Couples and wedding venues need a safe place for the cards that guests bring. Cards lie on a gift table for hours, often with money inside, and get lost or taken. We want a glass card box: a clear, decorative box with the look of a small house. Guests post envelopes through a slot, everyone sees it fill, and only the host can empty it, with a key. The lock is in plain view and should look like a wedding ornament. It deters idle hands; it is no safe.

The box is used indoors, wiped clean and carried by one person. Guests will pull at the lock and at whatever opens.

The maker is a giftware factory with presses, moulding, casting, turning, strip, wire and tube work, woodwork, welding, soldering, plating, painting and hand assembly. It has the usual suppliers of sheet glass, plastics, hardware, textiles and packaging.

| Need | Target or limit |
|---|---|
| Volume | 20,000 a year |
| Factory cost | at most 15 euros |
| Space, with lock and key in place | 370 long, 200 deep, 250 mm high |
| Empty mass | at most 1.4 kg |
| Envelope | A7, 133 x 184 mm, either edge first, up to 8 mm thick; no hand may pass |
| Room inside | at least 6 litres, 1.5 kg of cards |
| Emptying | an A7 envelope comes out lying flat; the opening stays open by itself |
| Locked, pulled with 20 N | opens at most 3 mm |
| Opened part, pushed at its edge, box held | 10 N without damage |
| Pull on the lock | 50 N |
| Key | turns with at most 50 N mm; bears 250 N mm |
| Standing | rocks at most 0.5 mm on a flat table |
| Materials | no leaded alloys |

The designer's answer:

**What the envelope makes of the house**

1. **The slot lies along the ridge, 185 x 10 mm clear.** An A7 envelope passes long edge first with 1 mm to spare, and an 8 mm card with 2 mm. A hand does not. There is no flap, so a card simply falls.

2. **The body is 260 x 145 mm over its frame edges, with walls 172 high.** At 315 long it would weigh about 1.55 kg, over the 1.4 allowed. Inside it is 144 wide, so an envelope lies flat across its 133 side. Posted short edge first, it stands 184 tall under a ridge 212 above the floor frame, clear of the slot. Once the cards lie 28 deep, it must topple to clear it, which a trial in a part-filled box must show. A box wide enough to lay envelopes either way needs about 186 inside, 6 for frames and 27 for lock, key and hinge: 219, over the 200 allowed. Two stacks end to end need 368 inside, and 387 with frames and lock, over 370.

3. **The roof is hipped.** A gable would make each end a pentagon, or add a triangle above it, and its slot would run the full 260 unless filled in. Hips leave both ends rectangular and close the slot at 186: 186 + 2 x 37 = 260. The rise is 43.

**Getting the cards out**

4. **One end wall is the door.** A hinged roof makes the host reach 170 down, and the lid needs a stay. A long wall as door weighs about 2.5 N with its centre 130 from the hinge, or 325 N mm. The end door weighs 1.5 N at 75, or 110 N mm. Its doorway is 144 wide, so envelopes slide out flat. The hinge axis is upright, so the door stays where it is left.

**Edges that solder can join**

5. **The panes are 2 mm float glass.** They total about 0.215 m², or 1.08 kg. In 3 mm the glass alone would weigh 1.61 kg, over the limit. Under 15 N of cards the floor, taken as a strip across its width, sees 0.75 x 410 Pa x (142/2)² = 1.6 MPa, low for annealed glass.

6. **Each pane gets its own frame of bronze channel.** Foil-wrapped edges need solder along every seam, 2.0 m a box. Framed panels need a 15 mm tack at both ends and the middle of 12 seams, about 0.54 m, besides their mitres. The cost target decides for frames. The channel also gives the slot lips without raw glass.

7. **One section serves all 36 rails: 3.1 wide, 5 deep, 0.4 wall, half-hard phosphor bronze C510.** Solder does not wet glass, so the channel must grip. Legs pressed shut after glazing would spring back and leave the pane loose. Instead they are rolled to a mouth of 1.7 and spring open 0.15 each on 2 mm glass. The pane then braces its frame. It sits 4.1 deep, with 0.5 of edge play for the cutter's tolerance. Its seamed edges lead the lips on.

**A hinge on a 3 mm frame**

8. **Two bent 2.5 mm brass pins turn in one tube on the rear corner.** A butt hinge would find at most 4 mm of flat on a rail. The tube, 3.5 across with a 2.7 bore, keeps both pins in line. They point at each other, so the door cannot lift off. The upper pin's bend rests on the tube's mouth and carries the door.

9. **The door opens 180 degrees.** Two 3.5 mm rods on its corners then lie end-on against filed solder pads on the rear wall. The lever to the rods' centres is only 5.2 mm: 10 N x 147 / 5.2 = 283 N, shared by two stops. A longer lever would put the fittings further outside the corner.

**A lock on the same frame**

10. **A padlock through two wire eyes.** A cam lock needs a hole in the glass or a plate across it. Eyes need only the stiles. Their stems are soldered in 16 mm sleeves, and solder shuts each loop. The bores are 3.6 for a 2.4 shackle and stand 52 degrees off the door's travel, so the shackle binds early, after an estimated 1.5 mm.

11. **The padlock is a heart, 30 wide and 6 thick, die-cast in zinc and brass-plated.** Casting gives the shape, pocket and posts in one shot; machining them from brass would not fit the cost.

12. **A spring-loaded steel pawl holds the shackle.** It enters the toe's notch by 1.0 mm, and the key draws it back 1.5, so it clears by 0.5. The spring has 0.5 N/mm and is compressed 1.5 to 3.0 mm, giving 0.8 to 1.5 N. A 12 degree ramp on the pawl lets the shackle snap shut without the key.

**Making it at 20,000 a year**

- Rails: about 5.7 m a box. Coil is notched for the mitres, roll-formed and cut off. The two 10 mm hip caps are too short for the rolls, so they are blanked and folded.
- Feet: cold-headed from brass wire, round and without undercuts.
- Tube, sleeves, rods: sawn from stock, ends square.
- Pins and eyes: bent on a wire former.
- Heart, cover, shackle, key: die-cast with draft, or parted on the middle plane, then plated.
- Pawl: blanked from 1.5 mm steel strip, with fingers at least 1.5 thicknesses wide.
- Spring: coiled from stainless wire.
- Bought: panes cut to size and seamed, roof and hip panes as trapezoids; lead-free solder wire; the printed cleaning leaflet.

**Putting it together**

1. Push the rails onto each pane in that panel's nest and solder the mitres.
2. Set front, rear and fixed end round the floor; solder.
3. Add both roof slopes and both hips, with a gauge in the slot.
4. Solder the feet and try them on a flat plate. Run the corner beads and file the two stops flat.
5. Solder the hinge tube. Shim the door 0.5 under the roof, insert oiled pins, set the rods in a gauge, and solder pin, rod and door in one heat.
6. Fit sleeves and eyes, with a pin keeping the bores clear.
7. Load and grease the padlock, stake its cover and try the key. Lay the leaflet in the box, then hook the padlock on and press it shut.

**Check against the brief**

| Target | Verdict |
|---|---|
| Space | Met: about 278 x 177 x 224 mm with lock and key |
| Mass | Met only with panes of 2.0 mm: 1.08 kg of glass, 0.23 of rails and 0.05 of all else make about 1.36 kg. Panes 0.1 mm too thick would miss it, and 2 mm float has a tolerance of 0.2: 1.36 + 0.11 = 1.47 kg. The glass order must cap the thickness at 2.05, or the house must shrink |
| Envelope and slot | Met as drawn: 185 x 10 mm. The length has only 1 mm to spare between two hand-run beads of solder, so each slot is gauged again after them. Not yet shown for short edge first onto more than 28 mm of cards |
| Room inside | Met: 259 x 144 x 169 = 6.3 litres below the eaves; floor glass 1.6 MPa |
| Emptying | Met: 144 mm wide, door stays put |
| Locked, 20 N | Missed by estimate: 3 to 3.5 mm, as the front wall bows. The eyes' bores must shrink, to take at least 0.8 off the 1.5 mm of free travel and leave 2.7 at worst. The shackle runs askew through them, close to their wire, so the loops' places and the padlock's angle must be worked out along with the bores; a trial must show that the shackle still hooks in and that the door keeps within 3 mm |
| Opened door, 10 N | To be tested: pins estimated at 230 to 300 MPa, yield about 350 |
| Pull on lock, 50 N | To be tested: shackle 25 x 7.7 / 1.36 = 142 MPa, yield about 220; pivot post, eyes and the rails behind them need a trial pull |
| Key torque | To be tested: 1.5 N x 4.2 mm = 6 N mm before friction, estimated 12 with it |
| Key forced, 250 N mm | To be tested: 78 N x 2.3 / 1.6 = 112 MPa at the bit's root, yield about 220; the stops inside the heart are not worked out |
| Rocking | To be tested on the plate |
| No leaded alloys | Met by choice: C260, phosphor bronze of an unleaded grade, tin solder, zinc, steel |
| Cost | Not costed; served by one rail section, short tacks, cast lock parts and stock tube, but the bronze rails add to it. Before release the parts must be priced and the soldering of 36 mitres and 36 tacks timed, which also decides whether 20,000 a year can be made |

**Trade-offs, and what stays open**

- The door stop has little reserve: above about 12 N on the open door of a held box, the pins bend.
- The pins' inside bend radius is half their diameter, tight for half-hard wire. The first ones need a look for cracks.
- The sprung lips stay under stress, and ammonia can crack brass in that state. Glass cleaner often contains it, and a cracked rail can drop a pane on someone: so the rails are phosphor bronze, which resists it but costs more. The pins and eyes are still bent from brass, so the box must be cleaned without ammonia, and a leaflet in it says so. Not every cleaner will read it, and a cracked pin can drop the door: this stays open until pins and eyes are of phosphor bronze too.
- The mass is only some 0.04 kg under the limit. Four fifths of it is glass, and I don't go thinner than 2 mm in a box that is carried and pulled at. So I give up length and room instead, down to 6.3 litres. Panes 0.1 mm too thick add 0.05 kg and would use the reserve up, so the order must cap their thickness, and the first boxes must be weighed.
- Seams are not watertight.

The model below still has the wide eyes, brass in pins and eyes, and a glass order without a cap on thickness. I won't release it until they are changed.

design.py (build123d, millimetres) builds the pieces and their assembly, and ends with product, the parts list, where each made piece names the folder of its shop programs. Its other words: bodies: what moves as one, the first standing still; joins: how the copies of a body hold; joints: a tree, each at 0 in the pose drawn; after: joints that move first; holds_by: the pair that keeps a setting, or hand, or load; stops: copies that meet at the end of a range; followers: pushed along until they touch; springs: their two ends; order: each copy with the way it comes from, and how far; show: about six seconds of the product at work; comes_out: pulls right out; in_place: wound, tied or threaded where it sits; carries: the load of its use; yearly: how many are made in a year; spec: the ratings, loads, sizes and flows of such a product; turn: leaves its place by turning.

FILE: design.py
"""Glass card box: nine panes in bronze channel, a slot in the ridge, an end door and a heart padlock."""
from math import acos, atan2, cos, degrees, hypot, radians, sin, tan

from build123d import *


# House, sized over the frames' edges
LENGTH, WIDTH, HEIGHT = 260, 145, 172
RISE, SLOT_L, SLOT_W = 43, 186, 10  # the slot takes an A7 envelope, 133 x 184, either way round
LAP = 0.5  # each frame is set in so far that its rounded edge meets its neighbour's
INSIDE_L, INSIDE_W = LENGTH - 2 * LAP, WIDTH - 2 * LAP
DOOR_GAP = 0.5  # over the door, set with a shim before the pins are soldered
FOOT_D, FOOT_H, FOOT_R, FOOT_EDGE = 6, 6, 2.2, 0.3
EAVE = FOOT_H + HEIGHT
ROOF_RUN, HIP_RUN = (WIDTH - SLOT_W) / 2, (LENGTH - SLOT_L) / 2
ROOF_PITCH, HIP_PITCH = degrees(atan2(RISE, ROOF_RUN)), degrees(atan2(RISE, HIP_RUN))

# Channel and glass
RAIL_W, RAIL_H = 3.1, 5
STRIP, BEND_R = 0.4, 0.5  # wall and inside radius; the groove, 2.3 at its root, takes float glass of 1.8 to 2.2
GLASS, GLASS_INSET = 2, 0.9  # leaves 0.5 of play at each edge for the glass cutter
MOUTH = 1.7  # the legs are rolled inward to this gap, so that their lips spring onto the pane and it braces the frame
ARRIS = 0.5  # the panes' seamed edges lead the lips on
LEG = RAIL_H - BEND_R - STRIP
LEAN, FREE_LEAN = (degrees(atan2((RAIL_W - gap) / 2 - STRIP, LEG)) for gap in (GLASS, MOUTH))  # on the pane, and as rolled

# Solder on the roof: beads at the eaves' and the ridge's ends, a tack in the middle of each eave
BEAD_D, EAVE_BEAD_L, RIDGE_BEAD_D, TACK_D, TACK_L = 4.4, 5, 4, 2.4, 15
EAVE_BEAD, EAVE_TACK = Pos(0, -WIDTH / 2 - 1.9, EAVE + 0.7), Pos(0, -WIDTH / 2 - 1, EAVE + 0.3)
RIDGE_BEAD = Pos(SLOT_L / 2 + 1.5, 0, EAVE + RISE + 0.6) * Rot(0, 0, 90)

# Panels: base, top, height
FLOOR = (INSIDE_L, INSIDE_L, INSIDE_W)
WALL = (LENGTH, LENGTH, HEIGHT)
END = (WIDTH, WIDTH, HEIGHT)
DOOR = (INSIDE_W, INSIDE_W, HEIGHT - DOOR_GAP)
ROOF = (LENGTH, SLOT_L, hypot(RISE, ROOF_RUN))
HIP = (WIDTH, SLOT_W, hypot(RISE, HIP_RUN))

# Hinge: two pins on the door turn in a tube on the rear wall; a bead of solder binds each pin, and the rod beside it, to the door
TUBE_D, TUBE_GAP, PIN_D, PIN_R, PIN_ARM = 3.5, 0.9, 2.5, 2.5, 13
PIN_PLAY, END_FLOAT, PIN_LEG, JOG_ANGLE = 0.2, 0.5, 15, 36
ROD_D, ROD_L, ROD_GAP, PIN_EDGE = 3.5, 12, 0.1, 1.5
HINGE = Vector(LENGTH / 2 + TUBE_D / 2, INSIDE_W / 2 + TUBE_D / 2 + TUBE_GAP, FOOT_H + DOOR[2] / 2)
PIN_SPAN = DOOR[2] - 2 * PIN_EDGE
TUBE_L = PIN_SPAN - 2 * PIN_R + 0.9 - END_FLOAT  # the upper pin's bend bears on its mouth
JOG_X = RAIL_W - LAP + PIN_D / 2 - TUBE_D / 2
JOG_L = JOG_X / sin(radians(JOG_ANGLE))
JOG_Y = -JOG_L * cos(radians(JOG_ANGLE))
ROD_X = JOG_X + PIN_D / 2 + ROD_GAP + ROD_D / 2
HINGE_BEAD, HINGE_BEAD_D, HINGE_BEAD_L = Pos(JOG_X - 0.2, -9) * Rot(0, 0, 90), 5, 13

# Door stop: the door swings right back, until the rods' ends lie flat on the solder of the rear wall's two corners
DOOR_SWING = 180
PAD_L, PAD_T, PAD_H, PAD_PROUD, PAD_IN = 10, 3.6, 7, 0.6, 1
PAD_FACE = INSIDE_W / 2 + RAIL_W + PAD_PROUD - HINGE.Y
PAD = Pos(-TUBE_D / 2 - PAD_IN - PAD_L / 2, PAD_FACE - PAD_T / 2)
ROD = Pos(ROD_X, -PAD_FACE - ROD_L / 2) * Rot(90, 0, 0)

# Lock eyes: the loops overlap, their bores more across the door's travel than along it, so the shackle binds in them after 1.5 mm
EYE_WIRE, EYE_R, EYE_WRAP, EYE_TURN, EYE_Z = 1.6, 2.6, 296, -38, 90
SLEEVE_D, SLEEVE_L = 3.3, 16
WALL_NECK, DOOR_NECK = 3.6, 12  # from the eye's centre up to its sleeve
CRANK, CRANK_WAY, CRANK_ANGLE, CRANK_Z = 2.2, -80, 20, 3.5  # the door's stem is cranked out to the wall's loop
DOOR_CRANK, CRANK_TOP = Vector(CRANK, 0).rotate(Axis.Z, CRANK_WAY), CRANK_Z + CRANK / tan(radians(CRANK_ANGLE))
WALL_STEM = Pos(LENGTH / 2 - 2, -INSIDE_W / 2 - RAIL_W - SLEEVE_D / 2, EYE_Z) * Rot(0, 0, EYE_TURN)
DOOR_STEM = Pos(LENGTH / 2 + 2.1, -INSIDE_W / 2 - SLEEVE_D / 2, EYE_Z) * Rot(0, 0, EYE_TURN)
WALL_LOOP, DOOR_LOOP = WALL_STEM * Pos(EYE_R, 0), DOOR_STEM * Pos(DOOR_CRANK) * Pos(EYE_R, 0)

# A web of solder runs from each stile round the stem and the loop's free end, and so shuts the loop
WEB_T, WEB_L, WALL_WEB_W, DOOR_WEB_W = 2.8, 8, 6.2, 9
WALL_WEB = Pos(WALL_STEM.position + (-0.1, 0.6, 2.5)) * Rot(0, 0, -56) * Rot(0, 90, 0)
DOOR_WEB = Pos(DOOR_STEM.position + (0, 0.3, 4)) * Rot(0, 0, 85) * Rot(0, 90, 0)

# Padlock: origin in the keyhole, y up, z toward its face
LOCK_TURN, LOCK_T, EDGE_R, DRAFT = 30, 6, 0.5, 2
LOBE_X, LOBE_Y, LOBE_R, FLANK_R, FLANK_FROM = 6.7, 8, 8.3, 24, 19
ROOM, RIM, RIB, CAST_R, FLOOR_R = 2.8, 1.5, 1.1, 0.5, 0.3  # inside the heart
SHACKLE_D, SHACKLE_R, SHACKLE_Y, SHACKLE_SWING = 2.4, 7.7, 19.5, 65
SHACKLE_SAG = 0.3  # its crown hangs so far under the eyes' centres
PIVOT, PIVOT_D, TOE_Y, TOE_R = (SHACKLE_R, 11.5), 5.2, 6.2, 0.3
TOE_ROOM, OVERTRAVEL = 0.3, 0.8  # pressed home, the toe sinks so far past the catch, in mm and degrees
POST_D, POST_PLAY, POST_DRAFT, POSTS = 2.8, 0.2, 1, [PIVOT, (-6.5, 0), (6.5, 0)]
TENON_D, STAKE_D, STAKE_H, STAKE_STOCK = 1.6, 2.4, 0.6, 0.55  # only a thin tenon is upset, so the pivot doesn't swell
PAWL_T, PAWL_BITE, PAWL_TRAVEL, PLAY, GUIDE_GAP = 1.5, 1, 1.5, 0.1, 0.25
PAWL_LOW, PAWL_CATCH, PAWL_TOP, PAWL_BACK = 2, 8.5, 11, 3.4
NOSE_RAMP = 12  # the lead-in, on which the closing toe wedges the pawl aside
TAIL_X, TAIL_Y, TAIL_W = 7.5, 6.2, 2.3  # the pawl's tail runs in the spring's channel, as its second guide
SPRING_D, SPRING_WIRE, SPRING_COILS, SPRING_FITTED, SPRING_FREE = 2.2, 0.25, 9, 5.5, 7
KEYHOLE_D, KEYHOLE_MOUTH, KEY_SLOT, KEY_D, BOW_AT, BOW_T, BOW_SCALE = 3.3, 4, 2.4, 3, 16, 2.2, 0.38
BIT_R, BIT_T, BIT_EDGE, PILOT_D, LEAD_IN = 4.2, 2, 0.4, 1.8, 0.4
KEY_BACK, KEY_TURN, KEY_OUT = -2.5, 205, 12  # the key's two stops, and its way out
NOSE_X = -SHACKLE_R + SHACKLE_D / 2 - PAWL_BITE
BIT_TIP = Vector(BIT_EDGE - BIT_T / 2, BIT_EDGE - BIT_R).rotate(Axis.Z, -KEY_TURN)  # past upright, the tip pushes square on the talon
TALON_X = BIT_TIP.X + BIT_EDGE - PAWL_TRAVEL
BED_H = (ROOM - PAWL_T) / 2 - 1.5 * PLAY
PAWL = [(NOSE_X, PAWL_CATCH, 0.2), (TALON_X, PAWL_CATCH, 0.3), (TALON_X, PAWL_LOW, 0.75), (PAWL_BACK, PAWL_LOW, 0.75),
        (PAWL_BACK, TAIL_Y - TAIL_W / 2, 0.3), (TAIL_X, TAIL_Y - TAIL_W / 2, 0.3), (TAIL_X, TAIL_Y + TAIL_W / 2, 0.3),
        (PAWL_BACK, TAIL_Y + TAIL_W / 2, 0.3), (PAWL_BACK, PAWL_TOP, 0.75),
        (NOSE_X + (PAWL_TOP - PAWL_CATCH) * tan(radians(NOSE_RAMP)), PAWL_TOP, 0.5)]  # corners and their radii
UNHOOK_SWING, UNHOOK_OUT = [-75, 108], 30  # the open padlock turns in the eyes until it meets them
UNHOOK_TURN, UNHOOK_SLIDE = 90, 13  # the toe has then left the wall's eye and is still in the door's


def base_angle(panel):
    base, top, height = panel
    return degrees(atan2(height, (base - top) / 2))


def edges_of(panel):
    """Length and the two corner angles of a panel's base, side and top."""
    base, top, height = panel
    low, high = base_angle(panel), 180 - base_angle(panel)
    return (base, low, low), (hypot(height, (base - top) / 2), low, high), (top, high, high)


RAILS = {"Long rail": edges_of(WALL)[0], "Upright rail": edges_of(WALL)[1], "End rail": edges_of(END)[0],
         "Floor rail": edges_of(FLOOR)[0], "Cross rail": edges_of(DOOR)[0], "Door stile": edges_of(DOOR)[1],
         **dict(zip(("Eave rail", "Roof side rail", "Slot rail"), edges_of(ROOF))),
         **dict(zip(("Hip base rail", "Hip side rail", "Hip cap rail"), edges_of(HIP)))}


# A stick for each edge, not one notched length folded round the pane
def rail(length, first, second):
    """U-channel along x, open toward +y, as it sits on the pane. The legs are mitred; the back ends square, clear of its neighbour's."""
    a, b = (1 / tan(radians(angle / 2)) for angle in (first, second))
    with BuildPart() as part:
        with BuildSketch(Plane.YZ) as section:
            with Locations((RAIL_H, 0)):
                Trapezoid(RAIL_W + 2 * (BEND_R + STRIP) * tan(radians(LEAN)), 2 * RAIL_H, 90 - LEAN, rotation=-90)
            fillet(section.vertices().group_by(Axis.X)[0], BEND_R + STRIP)
            offset(amount=-STRIP, mode=Mode.SUBTRACT)
        extrude(amount=length / 2, both=True)
        with BuildSketch(), Locations((-length / 2, 0)):
            Polygon((a * STRIP, 0), (length - b * STRIP, 0), (length - b * STRIP, STRIP), (length - b * RAIL_H, RAIL_H),
                    (a * RAIL_H, RAIL_H), (a * STRIP, STRIP), align=None)
        extrude(amount=RAIL_W, both=True, mode=Mode.INTERSECT)
    return part.part


def make_long_rail():
    return rail(*RAILS["Long rail"])


def make_upright_rail():
    return rail(*RAILS["Upright rail"])


def make_end_rail():
    return rail(*RAILS["End rail"])


def make_floor_rail():
    return rail(*RAILS["Floor rail"])


def make_cross_rail():
    return rail(*RAILS["Cross rail"])


def make_door_stile():
    return rail(*RAILS["Door stile"])


def make_eave_rail():
    return rail(*RAILS["Eave rail"])


def make_roof_side_rail():
    return rail(*RAILS["Roof side rail"])


def make_slot_rail():
    return rail(*RAILS["Slot rail"])


def make_hip_base_rail():
    return rail(*RAILS["Hip base rail"])


def make_hip_side_rail():
    return rail(*RAILS["Hip side rail"])


def make_hip_cap_rail():
    return rail(*RAILS["Hip cap rail"])


def make_pane(panel, thickness=GLASS, inset=GLASS_INSET, arris=ARRIS):
    base, top, height = panel
    with BuildPart() as part:
        with BuildSketch():
            Polygon((-base / 2, 0), (base / 2, 0), (top / 2, height), (-top / 2, height), align=None)
            offset(amount=-inset, kind=Kind.INTERSECTION)
        extrude(amount=thickness / 2, both=True)
        if arris:
            chamfer(part.edges().filter_by(Plane.XY), arris)
    return part.part


def make_foot():
    with BuildPart() as part:
        Cylinder(FOOT_D / 2, FOOT_H, align=(Align.CENTER, Align.CENTER, Align.MIN))
        fillet(part.edges().sort_by(Axis.Z)[0], FOOT_R)
        fillet(part.edges().sort_by(Axis.Z)[-1], FOOT_EDGE)
    return part.part


def tube(outside, wire, length):
    with BuildPart() as part:
        Cylinder(outside / 2, length)
        Hole((wire + PIN_PLAY) / 2)
    return part.part


def make_hinge_tube():
    return tube(TUBE_D, PIN_D, TUBE_L)


def make_eye_sleeve():
    return tube(SLEEVE_D, EYE_WIRE, SLEEVE_L)


def make_stop_rod():
    with BuildPart() as part:
        Cylinder(ROD_D / 2, ROD_L)
    return part.part


def hinge_pin(way):
    """A leg in the tube (way: 1 up, -1 down), a jog round the door's edge, and a leg along its face."""
    with BuildPart() as part:
        with BuildLine() as path:
            FilletPolyline((0, 0, way * PIN_LEG), (0, 0, 0), (JOG_X, JOG_Y, 0), (JOG_X, -PIN_ARM, 0), radius=PIN_R)
        with BuildSketch(Plane.XY.offset(way * PIN_LEG)):
            Circle(PIN_D / 2)
        sweep(path=path.line)
    return part.part


def make_upper_hinge_pin():
    return hinge_pin(-1)


def make_lower_hinge_pin():
    return hinge_pin(1)


def eye(neck, crank=Vector()):
    """A stem on the z axis, cranked aside below its sleeve, and a loop that stands out along x."""
    top = (0, 0, neck + SLEEVE_L)
    with BuildPart() as part:
        with BuildLine() as path:
            if crank.length:
                FilletPolyline(top, (0, 0, CRANK_TOP), crank + (0, 0, CRANK_Z), crank, radius=EYE_R)
            else:
                Line(top, crank)
            add(Edge.make_circle(EYE_R, Plane(crank + (EYE_R, 0), (1, 0, 0), (0, -1, 0)), 180, 180 + EYE_WRAP))
        with BuildSketch(Plane.XY.offset(top[2])):
            Circle(EYE_WIRE / 2)
        sweep(path=path.line)
    return part.part


def make_wall_eye():
    return eye(WALL_NECK)


def make_door_eye():
    return eye(DOOR_NECK, DOOR_CRANK)


def heart(inset=0):
    """Two round lobes, and two flanks that run from them to the tip."""
    lobe_r, flank_r = LOBE_R - inset, FLANK_R - inset
    centre = Vector(LOBE_X, LOBE_Y) - Vector(FLANK_R - LOBE_R, 0).rotate(Axis.Z, -FLANK_FROM)
    tip, cleft = degrees(acos(-centre.X / flank_r)), degrees(acos(-LOBE_X / lobe_r))
    with BuildSketch() as outline:
        with BuildLine():
            CenterArc(centre, flank_r, -tip, tip - FLANK_FROM)
            CenterArc((LOBE_X, LOBE_Y), lobe_r, -FLANK_FROM, FLANK_FROM + cleft)
            mirror(about=Plane.YZ)
        make_face()
        fillet(outline.vertices().sort_by(Axis.Y)[0], 2.5 - inset)
        fillet(outline.vertices().sort_by(Axis.Y)[-1], 0.6 + inset)
    return outline.sketch


def heart_slab(thickness):
    """The drafted, round-edged outside of the body and of the cover, from their joint at z = 0."""
    with BuildPart() as part:
        extrude(heart(), thickness, taper=DRAFT)
        fillet(part.faces().sort_by(Axis.Z)[-1].edges(), EDGE_R)
    return part.part


def block(x0, y0, x1, y1, mode=Mode.ADD):
    with Locations(((x0 + x1) / 2, (y0 + y1) / 2)):
        Rectangle(x1 - x0, y1 - y0, mode=mode)


def corners(sketch):
    """The vertices at which a sketch's outline breaks."""
    def ways(vertex):
        return [edge % end for edge in sketch.edges() for end in (0, 1) if (edge @ end - Vector(vertex)).length < 0.001]
    return [vertex for vertex in sketch.vertices() if Vector.cross(*ways(vertex)).length > 0.01]


def pawl_bed():
    """The pad, on body and cover alike, that keeps the pawl in the middle of the pocket."""
    with BuildSketch() as bed:
        block(NOSE_X + 2.5, PAWL_CATCH - GUIDE_GAP - PLAY, PAWL_BACK, PAWL_TOP + GUIDE_GAP + PLAY)
        block(TALON_X - 3 * PLAY, BIT_R + 1.4, PAWL_BACK, PAWL_TOP)
    return bed.sketch


def lock_pocket():
    """The room for the works, and the two mouths for the shackle."""
    toe, back, seat = -SHACKLE_R + SHACKLE_D / 2, PAWL_BACK + PAWL_TRAVEL + PLAY, TAIL_X + SPRING_FITTED + PLAY / 2
    channel, heel, wide = TAIL_W / 2 + GUIDE_GAP, SHACKLE_D / 2 + 2 * PLAY, 2 * LOBE_R
    opened = Vector(0, 1).rotate(Axis.Z, -SHACKLE_SWING)
    stop = opened.rotate(Axis.Z, -90) * (SHACKLE_D + PLAY) / 2
    with BuildSketch() as pocket:
        add(heart(RIM))
        block(toe, PAWL_TOP + GUIDE_GAP, back - 1, SHACKLE_Y, Mode.SUBTRACT)  # pawl's upper guide
        block(toe + 0.5, TOE_Y - RIB, TALON_X - PLAY, PAWL_CATCH - GUIDE_GAP, Mode.SUBTRACT)  # its lower guide and forward stop
        block(-wide, BIT_R + 0.7, TALON_X - PLAY, TOE_Y - TOE_ROOM, Mode.SUBTRACT)  # toe's seat
        block(back, TAIL_Y - channel - RIB, wide, TAIL_Y + channel + RIB, Mode.SUBTRACT)  # pawl's back stop
        block(back, TAIL_Y - channel, seat, TAIL_Y + channel)  # channel for its tail and the spring
        block(KEY_SLOT / 2 + PLAY, -wide, KEY_SLOT / 2 + RIM, -KEYHOLE_MOUTH / 2 - PLAY, Mode.SUBTRACT)  # stops the bit in line with its slot
        block(toe - SHACKLE_D - 0.8, PAWL_CATCH + 1, toe + 1.2, SHACKLE_Y)  # toe's mouth
        with Locations(PIVOT):  # heel's mouth, with the open stop
            Polygon((-heel, 0), stop, stop + opened * LOBE_R, (-heel, LOBE_R), align=None)
        fillet(corners(pocket), CAST_R)
    with BuildPart() as room:
        extrude(pocket.sketch, ROOM)
        draft(room.faces().sort_by(Axis.Z)[1:-1], Plane.XY, DRAFT)
        fillet(room.faces().sort_by(Axis.Z)[-1].edges(), FLOOR_R)
    return room.part


def make_lock_body(staked=True):
    joint, floor = Plane.XY.offset(-ROOM / 2), Plane.XY.offset(ROOM / 2)
    with BuildPart() as part:
        add(joint * heart_slab((LOCK_T + ROOM) / 2))
        add(joint * lock_pocket(), mode=Mode.SUBTRACT)
        extrude(floor * pawl_bed(), -BED_H)
        with BuildSketch():  # keyhole
            Circle(KEYHOLE_D / 2)
            RectangleRounded(KEY_SLOT, BIT_R + 0.4, CAST_R, align=(Align.CENTER, Align.MAX))
        extrude(amount=LOCK_T / 2, mode=Mode.SUBTRACT)
        with Locations((0, 0, LOCK_T / 2)):
            Cone(KEYHOLE_D / 2, KEYHOLE_MOUTH / 2, LEAD_IN, align=(Align.CENTER, Align.CENTER, Align.MAX), mode=Mode.SUBTRACT)
        with BuildSketch(floor), Locations(*POSTS):  # posts, on whose shoulders the cover lies
            Circle(POST_D / 2)
        extrude(amount=-ROOM, taper=POST_DRAFT)
        with BuildSketch(joint), Locations(*POSTS):  # tenons, cast long enough to fill the cover's countersinks
            Circle(TENON_D / 2)
        extrude(amount=-(LOCK_T - ROOM) / 2 - (0 if staked else STAKE_STOCK))
        if staked:
            with Locations(Plane.XY.offset(-LOCK_T / 2)), Locations(*POSTS):
                Cone(STAKE_D / 2, (TENON_D + POST_PLAY) / 2, STAKE_H, align=(Align.CENTER, Align.CENTER, Align.MIN))
    return part.part


def make_lock_cover():
    joint, pilot = Plane.XY.offset(-ROOM / 2), (PILOT_D + POST_PLAY) / 2
    with BuildPart() as part:
        add(joint * Rot(0, 180, 0) * heart_slab((LOCK_T - ROOM) / 2))
        with Locations(joint):
            CounterSinkHole(pilot, pilot + 0.3, counter_sink_angle=90)
        with BuildSketch(joint):
            add(offset(pawl_bed(), -4 * PLAY, kind=Kind.INTERSECTION, mode=Mode.PRIVATE))
        extrude(amount=BED_H)
        with Locations(Plane.XY.offset(-LOCK_T / 2)), Locations(*POSTS):
            Cylinder((TENON_D + POST_PLAY) / 2, LOCK_T, mode=Mode.SUBTRACT)
            Cone(STAKE_D / 2, (TENON_D + POST_PLAY) / 2, STAKE_H, align=(Align.CENTER, Align.CENTER, Align.MIN), mode=Mode.SUBTRACT)
    return part.part


def make_shackle():
    with BuildPart() as part:
        with BuildLine() as path:
            bow = CenterArc((0, SHACKLE_Y), SHACKLE_R, 0, 180)
            Line(PIVOT, bow @ 0)
            Line(bow @ 1, (-SHACKLE_R, TOE_Y))
        with BuildSketch(Plane.XZ.offset(-PIVOT[1])), Locations((SHACKLE_R, 0)):
            Circle(SHACKLE_D / 2)
        sweep(path=path.line)
        fillet(part.faces().sort_by(Axis.Y)[0].edges(), TOE_R)
        with Locations(PIVOT):  # heel
            Cylinder(PIVOT_D / 2, SHACKLE_D + PLAY)
            Hole((POST_D + POST_PLAY) / 2)
        with BuildSketch():  # notch
            block(NOSE_X - PLAY, PAWL_CATCH - 2 * PLAY, 0, PAWL_TOP + 2 * TOE_ROOM)
        extrude(amount=SHACKLE_D, both=True, mode=Mode.SUBTRACT)
    return part.part


def make_pawl():
    with BuildPart() as part:
        with BuildSketch() as outline:
            Polygon(*[corner[:2] for corner in PAWL], align=None)
            for x, y, radius in PAWL:
                fillet(outline.vertices().sort_by_distance((x, y))[0], radius)
        extrude(amount=PAWL_T / 2, both=True)
    return part.part


def make_pawl_spring():
    with BuildPart() as part:
        Cylinder(SPRING_D / 2, SPRING_FITTED, align=(Align.CENTER, Align.CENTER, Align.MIN))
        Hole(SPRING_D / 2 - SPRING_WIRE)
    return part.part

def make_key():
    flat = Plane(origin=(0, 0, LOCK_T / 2 + BOW_AT), x_dir=(0, 1, 0), z_dir=(1, 0, 0))
    with BuildPart() as part:
        with BuildSketch(flat):
            add(scale(heart(), BOW_SCALE, about=(0, 0, 0), mode=Mode.PRIVATE))
        extrude(amount=BOW_T / 2, both=True)
        with BuildSketch(flat), Locations((0, 0.7)):
            add(scale(heart(), BOW_SCALE * 0.6, about=(0, 0, 0), mode=Mode.PRIVATE))
        extrude(amount=BOW_T, both=True, mode=Mode.SUBTRACT)
        with BuildSketch(Plane.XY.offset(-ROOM / 2 + PLAY)):
            Circle(KEY_D / 2)
        extrude(amount=(LOCK_T + ROOM) / 2 + BOW_AT - BOW_T)
        with Locations((0, 0, -ROOM / 2)):  # pilot
            Cylinder(PILOT_D / 2, LOCK_T - ROOM - 2 * PLAY)
        chamfer(part.edges().sort_by(Axis.Z)[0], LEAD_IN)
        with BuildSketch(), Locations((0, -BIT_R)):  # bit
            RectangleRounded(BIT_T, BIT_R, BIT_EDGE, align=(Align.CENTER, Align.MIN))
        extrude(amount=ROOM / 2 - 2 * PLAY, both=True)
    return part.part

def side(turn, reach, z, pitch):
    """Middle plane of a panel whose lower inner edge lies `reach` from the centre; turn 0 is the front."""
    return Rot(0, 0, turn) * Pos(0, -reach, z) * Rot(pitch, 0, 0) * Pos(0, 0, RAIL_W / 2 - LAP)


# Each panel: its place, its outline, its pane, and the rails of its base, sides and top
LONG = ("Long rail", "Upright rail", "Long rail")
SLOPE, GABLE = ("Eave rail", "Roof side rail", "Slot rail"), ("Hip base rail", "Hip side rail", "Hip cap rail")
PANELS = {
    "floor": (side(0, INSIDE_W / 2, FOOT_H + LAP, 0), FLOOR, "Floor pane", ("Floor rail", "Cross rail", "Floor rail")),
    "front": (side(0, WIDTH / 2, FOOT_H, 90), WALL, "Wall pane", LONG),
    "rear": (side(180, WIDTH / 2, FOOT_H, 90), WALL, "Wall pane", LONG),
    "end": (side(-90, LENGTH / 2, FOOT_H, 90), END, "End pane", ("End rail", "Upright rail", "End rail")),
    "front roof": (side(0, WIDTH / 2, EAVE, ROOF_PITCH), ROOF, "Roof pane", SLOPE),
    "rear roof": (side(180, WIDTH / 2, EAVE, ROOF_PITCH), ROOF, "Roof pane", SLOPE),
    "left hip": (side(-90, LENGTH / 2, EAVE, HIP_PITCH), HIP, "Hip pane", GABLE),
    "right hip": (side(90, LENGTH / 2, EAVE, HIP_PITCH), HIP, "Hip pane", GABLE),
    "door": (side(90, LENGTH / 2, FOOT_H, 90), DOOR, "Door pane", ("Cross rail", "Door stile", "Cross rail")),
}


def lay_out():
    """The places of every pane and rail by piece, and each panel's copies: pane, base, right, top, left."""
    places, members = {}, {}
    for name, (place, panel, pane, (low, upright, high)) in PANELS.items():
        base, top, height = panel
        right = Pos((base + top) / 4, height / 2) * Rot(0, 0, 180 - base_angle(panel))
        for piece, at in ((pane, Pos()), (low, Pos()), (upright, right), (high, Pos(0, height) * Rot(0, 0, 180)), (upright, Rot(0, 180, 0) * right)):
            places.setdefault(piece, []).append(place * at)
            members.setdefault(name, []).append((f"{piece}-{len(places[piece])}", place * at))
    return places, members


PLACES, MEMBERS = lay_out()
PINS = [Pos(HINGE) * Pos(0, 0, way * PIN_SPAN / 2) for way in (1, -1)]
FEET = GridLocations(LENGTH - FOOT_D, INSIDE_W, 2, 2).locations
SLEEVES = [stem * Pos(0, 0, neck + SLEEVE_L / 2) for stem, neck in ((WALL_STEM, WALL_NECK), (DOOR_STEM, DOOR_NECK))]

# The shackle hangs on the bottom of both eyes
CROWN = Pos((WALL_LOOP.position + DOOR_LOOP.position) / 2)
LOCK = CROWN * Rot(0, 0, LOCK_TURN) * Rot(90, 0, 0) * Pos(0, -SHACKLE_SAG - SHACKLE_R - SHACKLE_Y)
FACE, ACROSS = Plane(LOCK).z_dir, Plane(LOCK).x_dir


def solder_bead(centre, length, diameter, around, wide=None):
    """A round or oval bead of solder along x, as it freezes round other pieces."""
    with BuildPart() as part:
        with BuildSketch(Plane.YZ):
            if wide:
                SlotOverall(wide, diameter, rotation=90)
            else:
                Circle(diameter / 2)
        extrude(amount=length / 2, both=True)
        fillet(part.faces().filter_by(Axis.X).edges(), 0.4 * diameter)
        for piece in around:
            add(centre.inverse() * piece, mode=Mode.SUBTRACT)
    return part.solids().sort_by(SortBy.VOLUME)[-1]


def slabs(*names):
    """Panels as plain slabs, over their frames."""
    return [PANELS[name][0] * make_pane(PANELS[name][1], RAIL_W, 0, arris=0) for name in names]


def frame(name):
    """A panel's rails, and the room between their legs."""
    place, panel, *_ = PANELS[name]
    rails = [at * rail(*RAILS[copy.split("-")[0]]) for copy, at in MEMBERS[name][1:]]
    return [place * make_pane(panel, RAIL_W - 1.5 * STRIP, 0.9 * STRIP, arris=0), *rails]


def make_eave_solder():
    return solder_bead(EAVE_BEAD, EAVE_BEAD_L, BEAD_D, slabs("front", "front roof"))


def make_solder_tack():
    return solder_bead(EAVE_TACK, TACK_L, TACK_D, slabs("front", "front roof"))


def make_ridge_solder():
    return solder_bead(RIDGE_BEAD, SLOT_W + 4, RIDGE_BEAD_D, slabs("front roof", "rear roof", "right hip"))


def make_hinge_solder(place, pin):
    return solder_bead(place * HINGE_BEAD, HINGE_BEAD_L, HINGE_BEAD_D, [*frame("door"), place * pin, place * ROD * make_stop_rod()])


def make_stop_solder(place):
    return solder_bead(place * PAD, PAD_L, PAD_T, [*frame("rear"), *slabs("rear roof"), FEET[-1] * make_foot()], PAD_H)


def eye_solder(centre, wide, panel, wire, loop, sleeve):
    """A pin keeps the loop's bore clear while the solder runs."""
    bore = loop * Rot(90, 0, 0) * Cylinder(EYE_R - 0.4, SLEEVE_L)
    return solder_bead(centre, WEB_L, WEB_T, [*frame(panel), bore, sleeve * Cylinder(SLEEVE_D / 2, SLEEVE_L), wire], wide)


def make_wall_eye_solder():
    return eye_solder(WALL_WEB, WALL_WEB_W, "front", WALL_STEM * make_wall_eye(), WALL_LOOP, SLEEVES[0])


def make_door_eye_solder():
    return eye_solder(DOOR_WEB, DOOR_WEB_W, "door", DOOR_STEM * make_door_eye(), DOOR_LOOP, SLEEVES[1])


def on_lock(x, y):
    return (LOCK * Pos(x, y)).position


def copies(name, piece):
    return [place * piece for place in PLACES[name]]


if __name__ == "__main__":
    assembly = Compound(children=[
        *copies("Long rail", make_long_rail()),  # Long rail
        *copies("Upright rail", make_upright_rail()),  # Upright rail
        *copies("End rail", make_end_rail()),  # End rail
        *copies("Floor rail", make_floor_rail()),  # Floor rail
        *copies("Cross rail", make_cross_rail()),  # Cross rail
        *copies("Door stile", make_door_stile()),  # Door stile
        *copies("Eave rail", make_eave_rail()),  # Eave rail
        *copies("Roof side rail", make_roof_side_rail()),  # Roof side rail
        *copies("Slot rail", make_slot_rail()),  # Slot rail
        *copies("Hip base rail", make_hip_base_rail()),  # Hip base rail
        *copies("Hip side rail", make_hip_side_rail()),  # Hip side rail
        *copies("Hip cap rail", make_hip_cap_rail()),  # Hip cap rail
        *copies("Floor pane", make_pane(FLOOR)),  # Floor pane
        *copies("Wall pane", make_pane(WALL)),  # Wall pane
        *copies("End pane", make_pane(END)),  # End pane
        *copies("Door pane", make_pane(DOOR)),  # Door pane
        *copies("Roof pane", make_pane(ROOF)),  # Roof pane
        *copies("Hip pane", make_pane(HIP)),  # Hip pane
        *[place * make_foot() for place in FEET],  # Foot
        *[Rot(0, 0, turn) * Pos(way * (LENGTH - EAVE_BEAD_L) / 2, 0) * EAVE_BEAD * make_eave_solder() for turn, way in ((0, -1), (0, 1), (180, 1))],  # Eave solder
        *[Rot(0, 0, turn) * EAVE_TACK * make_solder_tack() for turn in (0, 180)],  # Solder tack
        *[Rot(0, 0, turn) * RIDGE_BEAD * make_ridge_solder() for turn in (0, 180)],  # Ridge solder
        Pos(HINGE) * Pos(0, 0, END_FLOAT / 2) * make_hinge_tube(),  # Hinge tube-1
        PINS[0] * make_upper_hinge_pin(),  # Upper hinge pin-1
        PINS[1] * make_lower_hinge_pin(),  # Lower hinge pin-1
        *[pin * ROD * make_stop_rod() for pin in PINS],  # Stop rod
        PINS[0] * HINGE_BEAD * make_hinge_solder(PINS[0], make_upper_hinge_pin()),  # Upper hinge solder-1
        PINS[1] * HINGE_BEAD * make_hinge_solder(PINS[1], make_lower_hinge_pin()),  # Lower hinge solder-1
        PINS[0] * PAD * make_stop_solder(PINS[0]),  # Upper stop solder-1
        PINS[1] * PAD * make_stop_solder(PINS[1]),  # Lower stop solder-1
        *[place * make_eye_sleeve() for place in SLEEVES],  # Eye sleeve
        WALL_STEM * make_wall_eye(),  # Wall eye-1
        DOOR_STEM * make_door_eye(),  # Door eye-1
        WALL_WEB * make_wall_eye_solder(),  # Wall eye solder-1
        DOOR_WEB * make_door_eye_solder(),  # Door eye solder-1
        LOCK * make_lock_body(),  # Lock body-1
        LOCK * make_lock_cover(),  # Lock cover-1
        LOCK * make_shackle(),  # Shackle-1
        LOCK * make_pawl(),  # Pawl-1
        LOCK * Pos(TAIL_X, TAIL_Y) * Rot(0, 90, 0) * make_pawl_spring(),  # Pawl spring-1
        LOCK * make_key(),  # Key-1
    ])


def made(name, material="brass C260", finish="polished brass", **more):
    return {name: {"folder": name.lower().replace(" ", "_"), "material": material, "finish": finish, **more}}


def glass(name, panel):
    """The glass cutter's order: the pane inside its frame, as a rectangle or a trapezoid."""
    base, top, height = panel
    slope = tan(radians(base_angle(panel) / 2))
    low, high, tall = base - 2 * GLASS_INSET / slope, top - 2 * GLASS_INSET * slope, height - 2 * GLASS_INSET
    size = f"rectangle {low:.1f} x {tall:.1f}" if base == top else f"isosceles trapezoid, base {low:.1f}, top {high:.1f}, height {tall:.1f}"
    return {name: {"bought": f"float glass {GLASS} mm, cut to size within 0.5, edges seamed {ARRIS}: {size}", "material": "glass", "finish": "clear"}}


def member(panel, index):
    return MEMBERS[panel][index][0]


def framing(panel):
    """The rails are pushed onto the pane in that panel's own nest, then their mitres are soldered."""
    (pane, place), *rails = MEMBERS[panel]
    x, y = Plane(place).x_dir, Plane(place).y_dir
    return {"group": panel, "steps": [{"put": [pane]}] + [{"put": [name], "from": way, "travel": 15} for (name, _), way in zip(rails, (-y, x, y, -x))]}


def setting(panel):
    return {"put": ["@" + panel], "from": Plane(PANELS[panel][0]).z_dir, "travel": 30}


PANE, BASE, RIGHT, TOP, LEFT = range(5)
SEAMS = [("floor", BASE, "front", BASE), ("floor", TOP, "rear", BASE), ("floor", LEFT, "end", BASE),
         ("front", LEFT, "end", RIGHT), ("rear", RIGHT, "end", LEFT),
         ("front", TOP, "front roof", BASE), ("rear", TOP, "rear roof", BASE), ("end", TOP, "left hip", BASE),
         ("front roof", LEFT, "left hip", RIGHT), ("front roof", RIGHT, "right hip", LEFT),
         ("rear roof", LEFT, "right hip", RIGHT), ("rear roof", RIGHT, "left hip", LEFT)]
FRONT_EAVE, REAR_EAVE = [("front", TOP), ("front roof", BASE)], [("rear", TOP), ("rear roof", BASE)]
HOUSE_BEADS = {"Eave solder": [FRONT_EAVE, FRONT_EAVE, REAR_EAVE], "Solder tack": [FRONT_EAVE, REAR_EAVE],
               "Ridge solder": [[(hip, TOP), ("front roof", TOP), ("rear roof", TOP)] for hip in ("right hip", "left hip")],
               "Upper stop solder": [[*REAR_EAVE, ("rear", LEFT)]], "Lower stop solder": [[("rear", BASE), ("rear", LEFT)]]}
BEADS_ON = {f"{name}-{n}": rails for name, beads in HOUSE_BEADS.items() for n, rails in enumerate(beads, 1)}
HINGE_PINS, HINGE_BEADS = ["Upper hinge pin-1", "Lower hinge pin-1"], ["Upper hinge solder-1", "Lower hinge solder-1"]
UP, DOWN = [0, 0, 1], [0, 0, -1]
UNLOCKED = {"key.turn": KEY_TURN, "open": SHACKLE_SWING, "unhook.turn": UNHOOK_TURN}

product = {
    "name": "Glass card box with heart padlock",
    "yearly": 20000,
    "pieces": {k: v for entry in [
        *[made(name, "phosphor bronze C510") for name in RAILS],  # resists ammonia; half-hard, its polish is near brass in colour
        # All C260 is half-hard too (H02, yield about 350 MPa); the grades say no temper
        *[glass(pane, panel) for _, panel, pane, _ in PANELS.values()],
        *[{name: {"bought": "lead-free solder wire, melted in place", "material": "tin", "finish": "brass"}}
          for name in (*HOUSE_BEADS, "Upper hinge solder", "Lower hinge solder", "Wall eye solder", "Door eye solder")],
        *map(made, ("Foot", "Hinge tube", "Upper hinge pin", "Lower hinge pin", "Stop rod", "Eye sleeve", "Wall eye", "Door eye")),
        made("Lock body", "zinc", set=True), *[made(name, "zinc") for name in ("Lock cover", "Shackle", "Key")],  # brass-plated
        made("Pawl", "steel DC01", "zinc steel"),
        made("Pawl spring", "stainless steel 304", "stainless steel"),
    ] for k, v in entry.items()},
    "bodies": {
        "house": [member("floor", PANE)],
        "door": [name for name, _ in MEMBERS["door"]] + HINGE_PINS + HINGE_BEADS
                + ["Stop rod-1", "Stop rod-2", "Eye sleeve-2", "Door eye-1", "Door eye solder-1"],
        "shackle": ["Shackle-1"], "heart": ["Lock body-1", "Lock cover-1", "Pawl spring-1"], "pawl": ["Pawl-1"], "key": ["Key-1"]},
    # Each rail is started at one end over the pane's seamed edge, and pushed home along its length; its sprung lips then grip the glass, which the mitres shut in
    # Soft-soldered with an iron, in lead-free tin. Frame to frame it is a 15 mm tack at each end and in the middle, inside the box
    "joins": [[a, b, "solder"] for a, b in [
        *[(member(panel, i), member(panel, i % 4 + 1)) for panel in PANELS for i in (BASE, RIGHT, TOP, LEFT)],
        *[(member(a, i), member(b, j)) for a, i, b, j in SEAMS],
        *[(f"Foot-{n}", member(wall, BASE)) for n, wall in enumerate(("front", "rear", "front", "rear"), 1)],
        *[(bead, member(*rail)) for bead, rails in BEADS_ON.items() for rail in rails], ("Lower stop solder-1", "Foot-4"),
        ("Hinge tube-1", member("rear", LEFT)),
        *[pair for n, pin, bead, edge in zip((1, 2), HINGE_PINS, HINGE_BEADS, (TOP, BASE)) for pair in (
            (pin, member("door", edge)), (pin, f"Stop rod-{n}"), (bead, pin), (bead, f"Stop rod-{n}"),
            (bead, member("door", edge)), (bead, member("door", RIGHT)))],
        *[pair for n, name, stile in ((1, "Wall eye", member("front", RIGHT)), (2, "Door eye", member("door", LEFT))) for pair in (
            (f"Eye sleeve-{n}", stile), (f"Eye sleeve-{n}", f"{name}-1"), (f"{name} solder-1", stile), (f"{name} solder-1", f"{name}-1"))],
    ]] + [["Lock body-1", "Lock cover-1", "stake"]],
    "joints": [
        {"name": "door", "type": "hinge", "on": "house", "moves": "door", "at": HINGE, "axis": UP, "range": [0, DOOR_SWING],
         "after": {**UNLOCKED, "unhook.slide": UNHOOK_SLIDE}},
        # The padlock dangles in both eyes and swings every way, locked or not; only its way off them is a joint, on the door
        {"name": "unhook", "type": "turn-slide", "on": "door", "moves": "shackle", "at": on_lock(0, SHACKLE_Y), "axis": ACROSS, "about": -FACE,
         "range": {"slide": [0, UNHOOK_OUT], "turn": UNHOOK_SWING}, "comes_out": True, "holds_by": "hand", "after": UNLOCKED},
        {"name": "open", "type": "hinge", "on": "shackle", "moves": "heart", "at": on_lock(*PIVOT), "axis": FACE, "range": [-OVERTRAVEL, SHACKLE_SWING],
         "after": {"key.turn": KEY_TURN}, "holds_by": ["Pawl-1", "Shackle-1"]},
        {"name": "pawl", "type": "slide", "on": "heart", "moves": "pawl", "at": on_lock(0, PAWL_CATCH), "axis": ACROSS, "range": [0, PAWL_TRAVEL]},
        {"name": "key", "type": "turn-slide", "on": "heart", "moves": "key", "at": on_lock(0, 0), "axis": FACE, "about": -FACE,
         "range": {"slide": [0, KEY_OUT], "turn": [KEY_BACK, KEY_TURN]}, "comes_out": True, "holds_by": "hand"},
    ],
    "stops": [{"joint": "door", "at": 0, "between": [member("door", BASE), member("floor", RIGHT)]},
              {"joint": "door", "at": DOOR_SWING, "between": ["Stop rod-1", "Upper stop solder-1"]},
              {"joint": "door", "at": DOOR_SWING, "between": ["Stop rod-2", "Lower stop solder-1"]},
              {"joint": "open", "at": -OVERTRAVEL, "between": ["Shackle-1", "Lock body-1"]},
              {"joint": "open", "at": SHACKLE_SWING, "between": ["Shackle-1", "Lock body-1"]},
              {"joint": "pawl", "at": 0, "between": ["Pawl-1", "Lock body-1"]},
              {"joint": "pawl", "at": PAWL_TRAVEL, "between": ["Pawl-1", "Lock body-1"]}],
    "followers": [{"joint": "pawl", "between": ["Pawl-1", "Key-1"], "toward": -1}],
    "springs": [{"copy": "Pawl spring-1", "from": ["pawl", on_lock(TAIL_X, TAIL_Y)], "to": ["heart", on_lock(TAIL_X + SPRING_FITTED, TAIL_Y)]}],
    "order": [
        *map(framing, PANELS),
        {"put": ["@floor"]}, *map(setting, ("front", "rear", "end", "front roof", "rear roof", "left hip", "right hip")),
        {"put": [f"Foot-{n}" for n in (1, 2, 3, 4)], "from": DOWN, "travel": 10},
        {"put": list(BEADS_ON), "in_place": "poured"},  # the two stops are filed flat; here and below, run in from the iron
        {"put": ["Hinge tube-1"], "from": [1, 0, 0], "travel": 10},
        setting("door"),
        # The pins' legs are oiled, which keeps solder out of the tube
        {"put": [HINGE_PINS[0]], "from": UP, "travel": 25}, {"put": [HINGE_PINS[1]], "from": DOWN, "travel": 25},
        {"put": ["Stop rod-1", "Stop rod-2"], "from": [1, 0, 0], "travel": 10},  # set in a gauge, so that both meet their stops together
        {"put": HINGE_BEADS, "in_place": "poured"},  # pin, rod and door in one heat, with the shim still in
        {"put": ["Eye sleeve-1", "Eye sleeve-2"], "from": [0, -1, 0], "travel": 10},
        {"put": ["Wall eye-1"], "from": DOWN, "travel": 25}, {"put": ["Door eye-1"], "from": DOWN, "travel": 35},
        {"put": ["Wall eye solder-1", "Door eye solder-1"], "in_place": "poured"},
        # Pawl, ramp and pivot get a dab of lithium grease before the cover is staked on
        {"group": "padlock", "steps": [{"put": ["Lock body-1"]}] + [{"put": [name], "from": -FACE, "travel": 10} for name in ("Shackle-1", "Pawl-1", "Pawl spring-1", "Lock cover-1")]},
        {"put": ["@padlock"], "from": ACROSS, "travel": 40},
        {"put": ["Key-1"], "from": FACE, "travel": KEY_OUT},
    ],
    "show": [{"move": {"key.turn": KEY_TURN}, "seconds": 1.2}, {"move": {"open": SHACKLE_SWING}, "seconds": 0.8},
             {"move": {"unhook.turn": UNHOOK_TURN}, "seconds": 0.9}, {"move": {"unhook.slide": UNHOOK_SLIDE}, "seconds": 0.6},
             {"move": {"door": 120}, "seconds": 2.5}],
    "carries": [{"on": [member("floor", PANE)], "newtons": 15}],
    "spec": {"size": [None, None, 228], "grams": 1360,
             "work": [{"drive": "key.turn", "by": "finger", "out": "pawl", "travel": PAWL_TRAVEL, "newtons": 1.5}],
             "loads": [{"joint": "door", "newtons": 10},
                       {"on": "Wall eye-1", "newtons": 20, "way": [1, 0, 0], "at": WALL_LOOP.position},
                       {"on": "Door eye-1", "newtons": 20, "way": [-1, 0, 0], "at": DOOR_LOOP.position},
                       {"on": "Lock body-1", "newtons": 50, "way": DOWN},
                       {"joint": "key.turn", "newton_metres": 0.25}]},
}
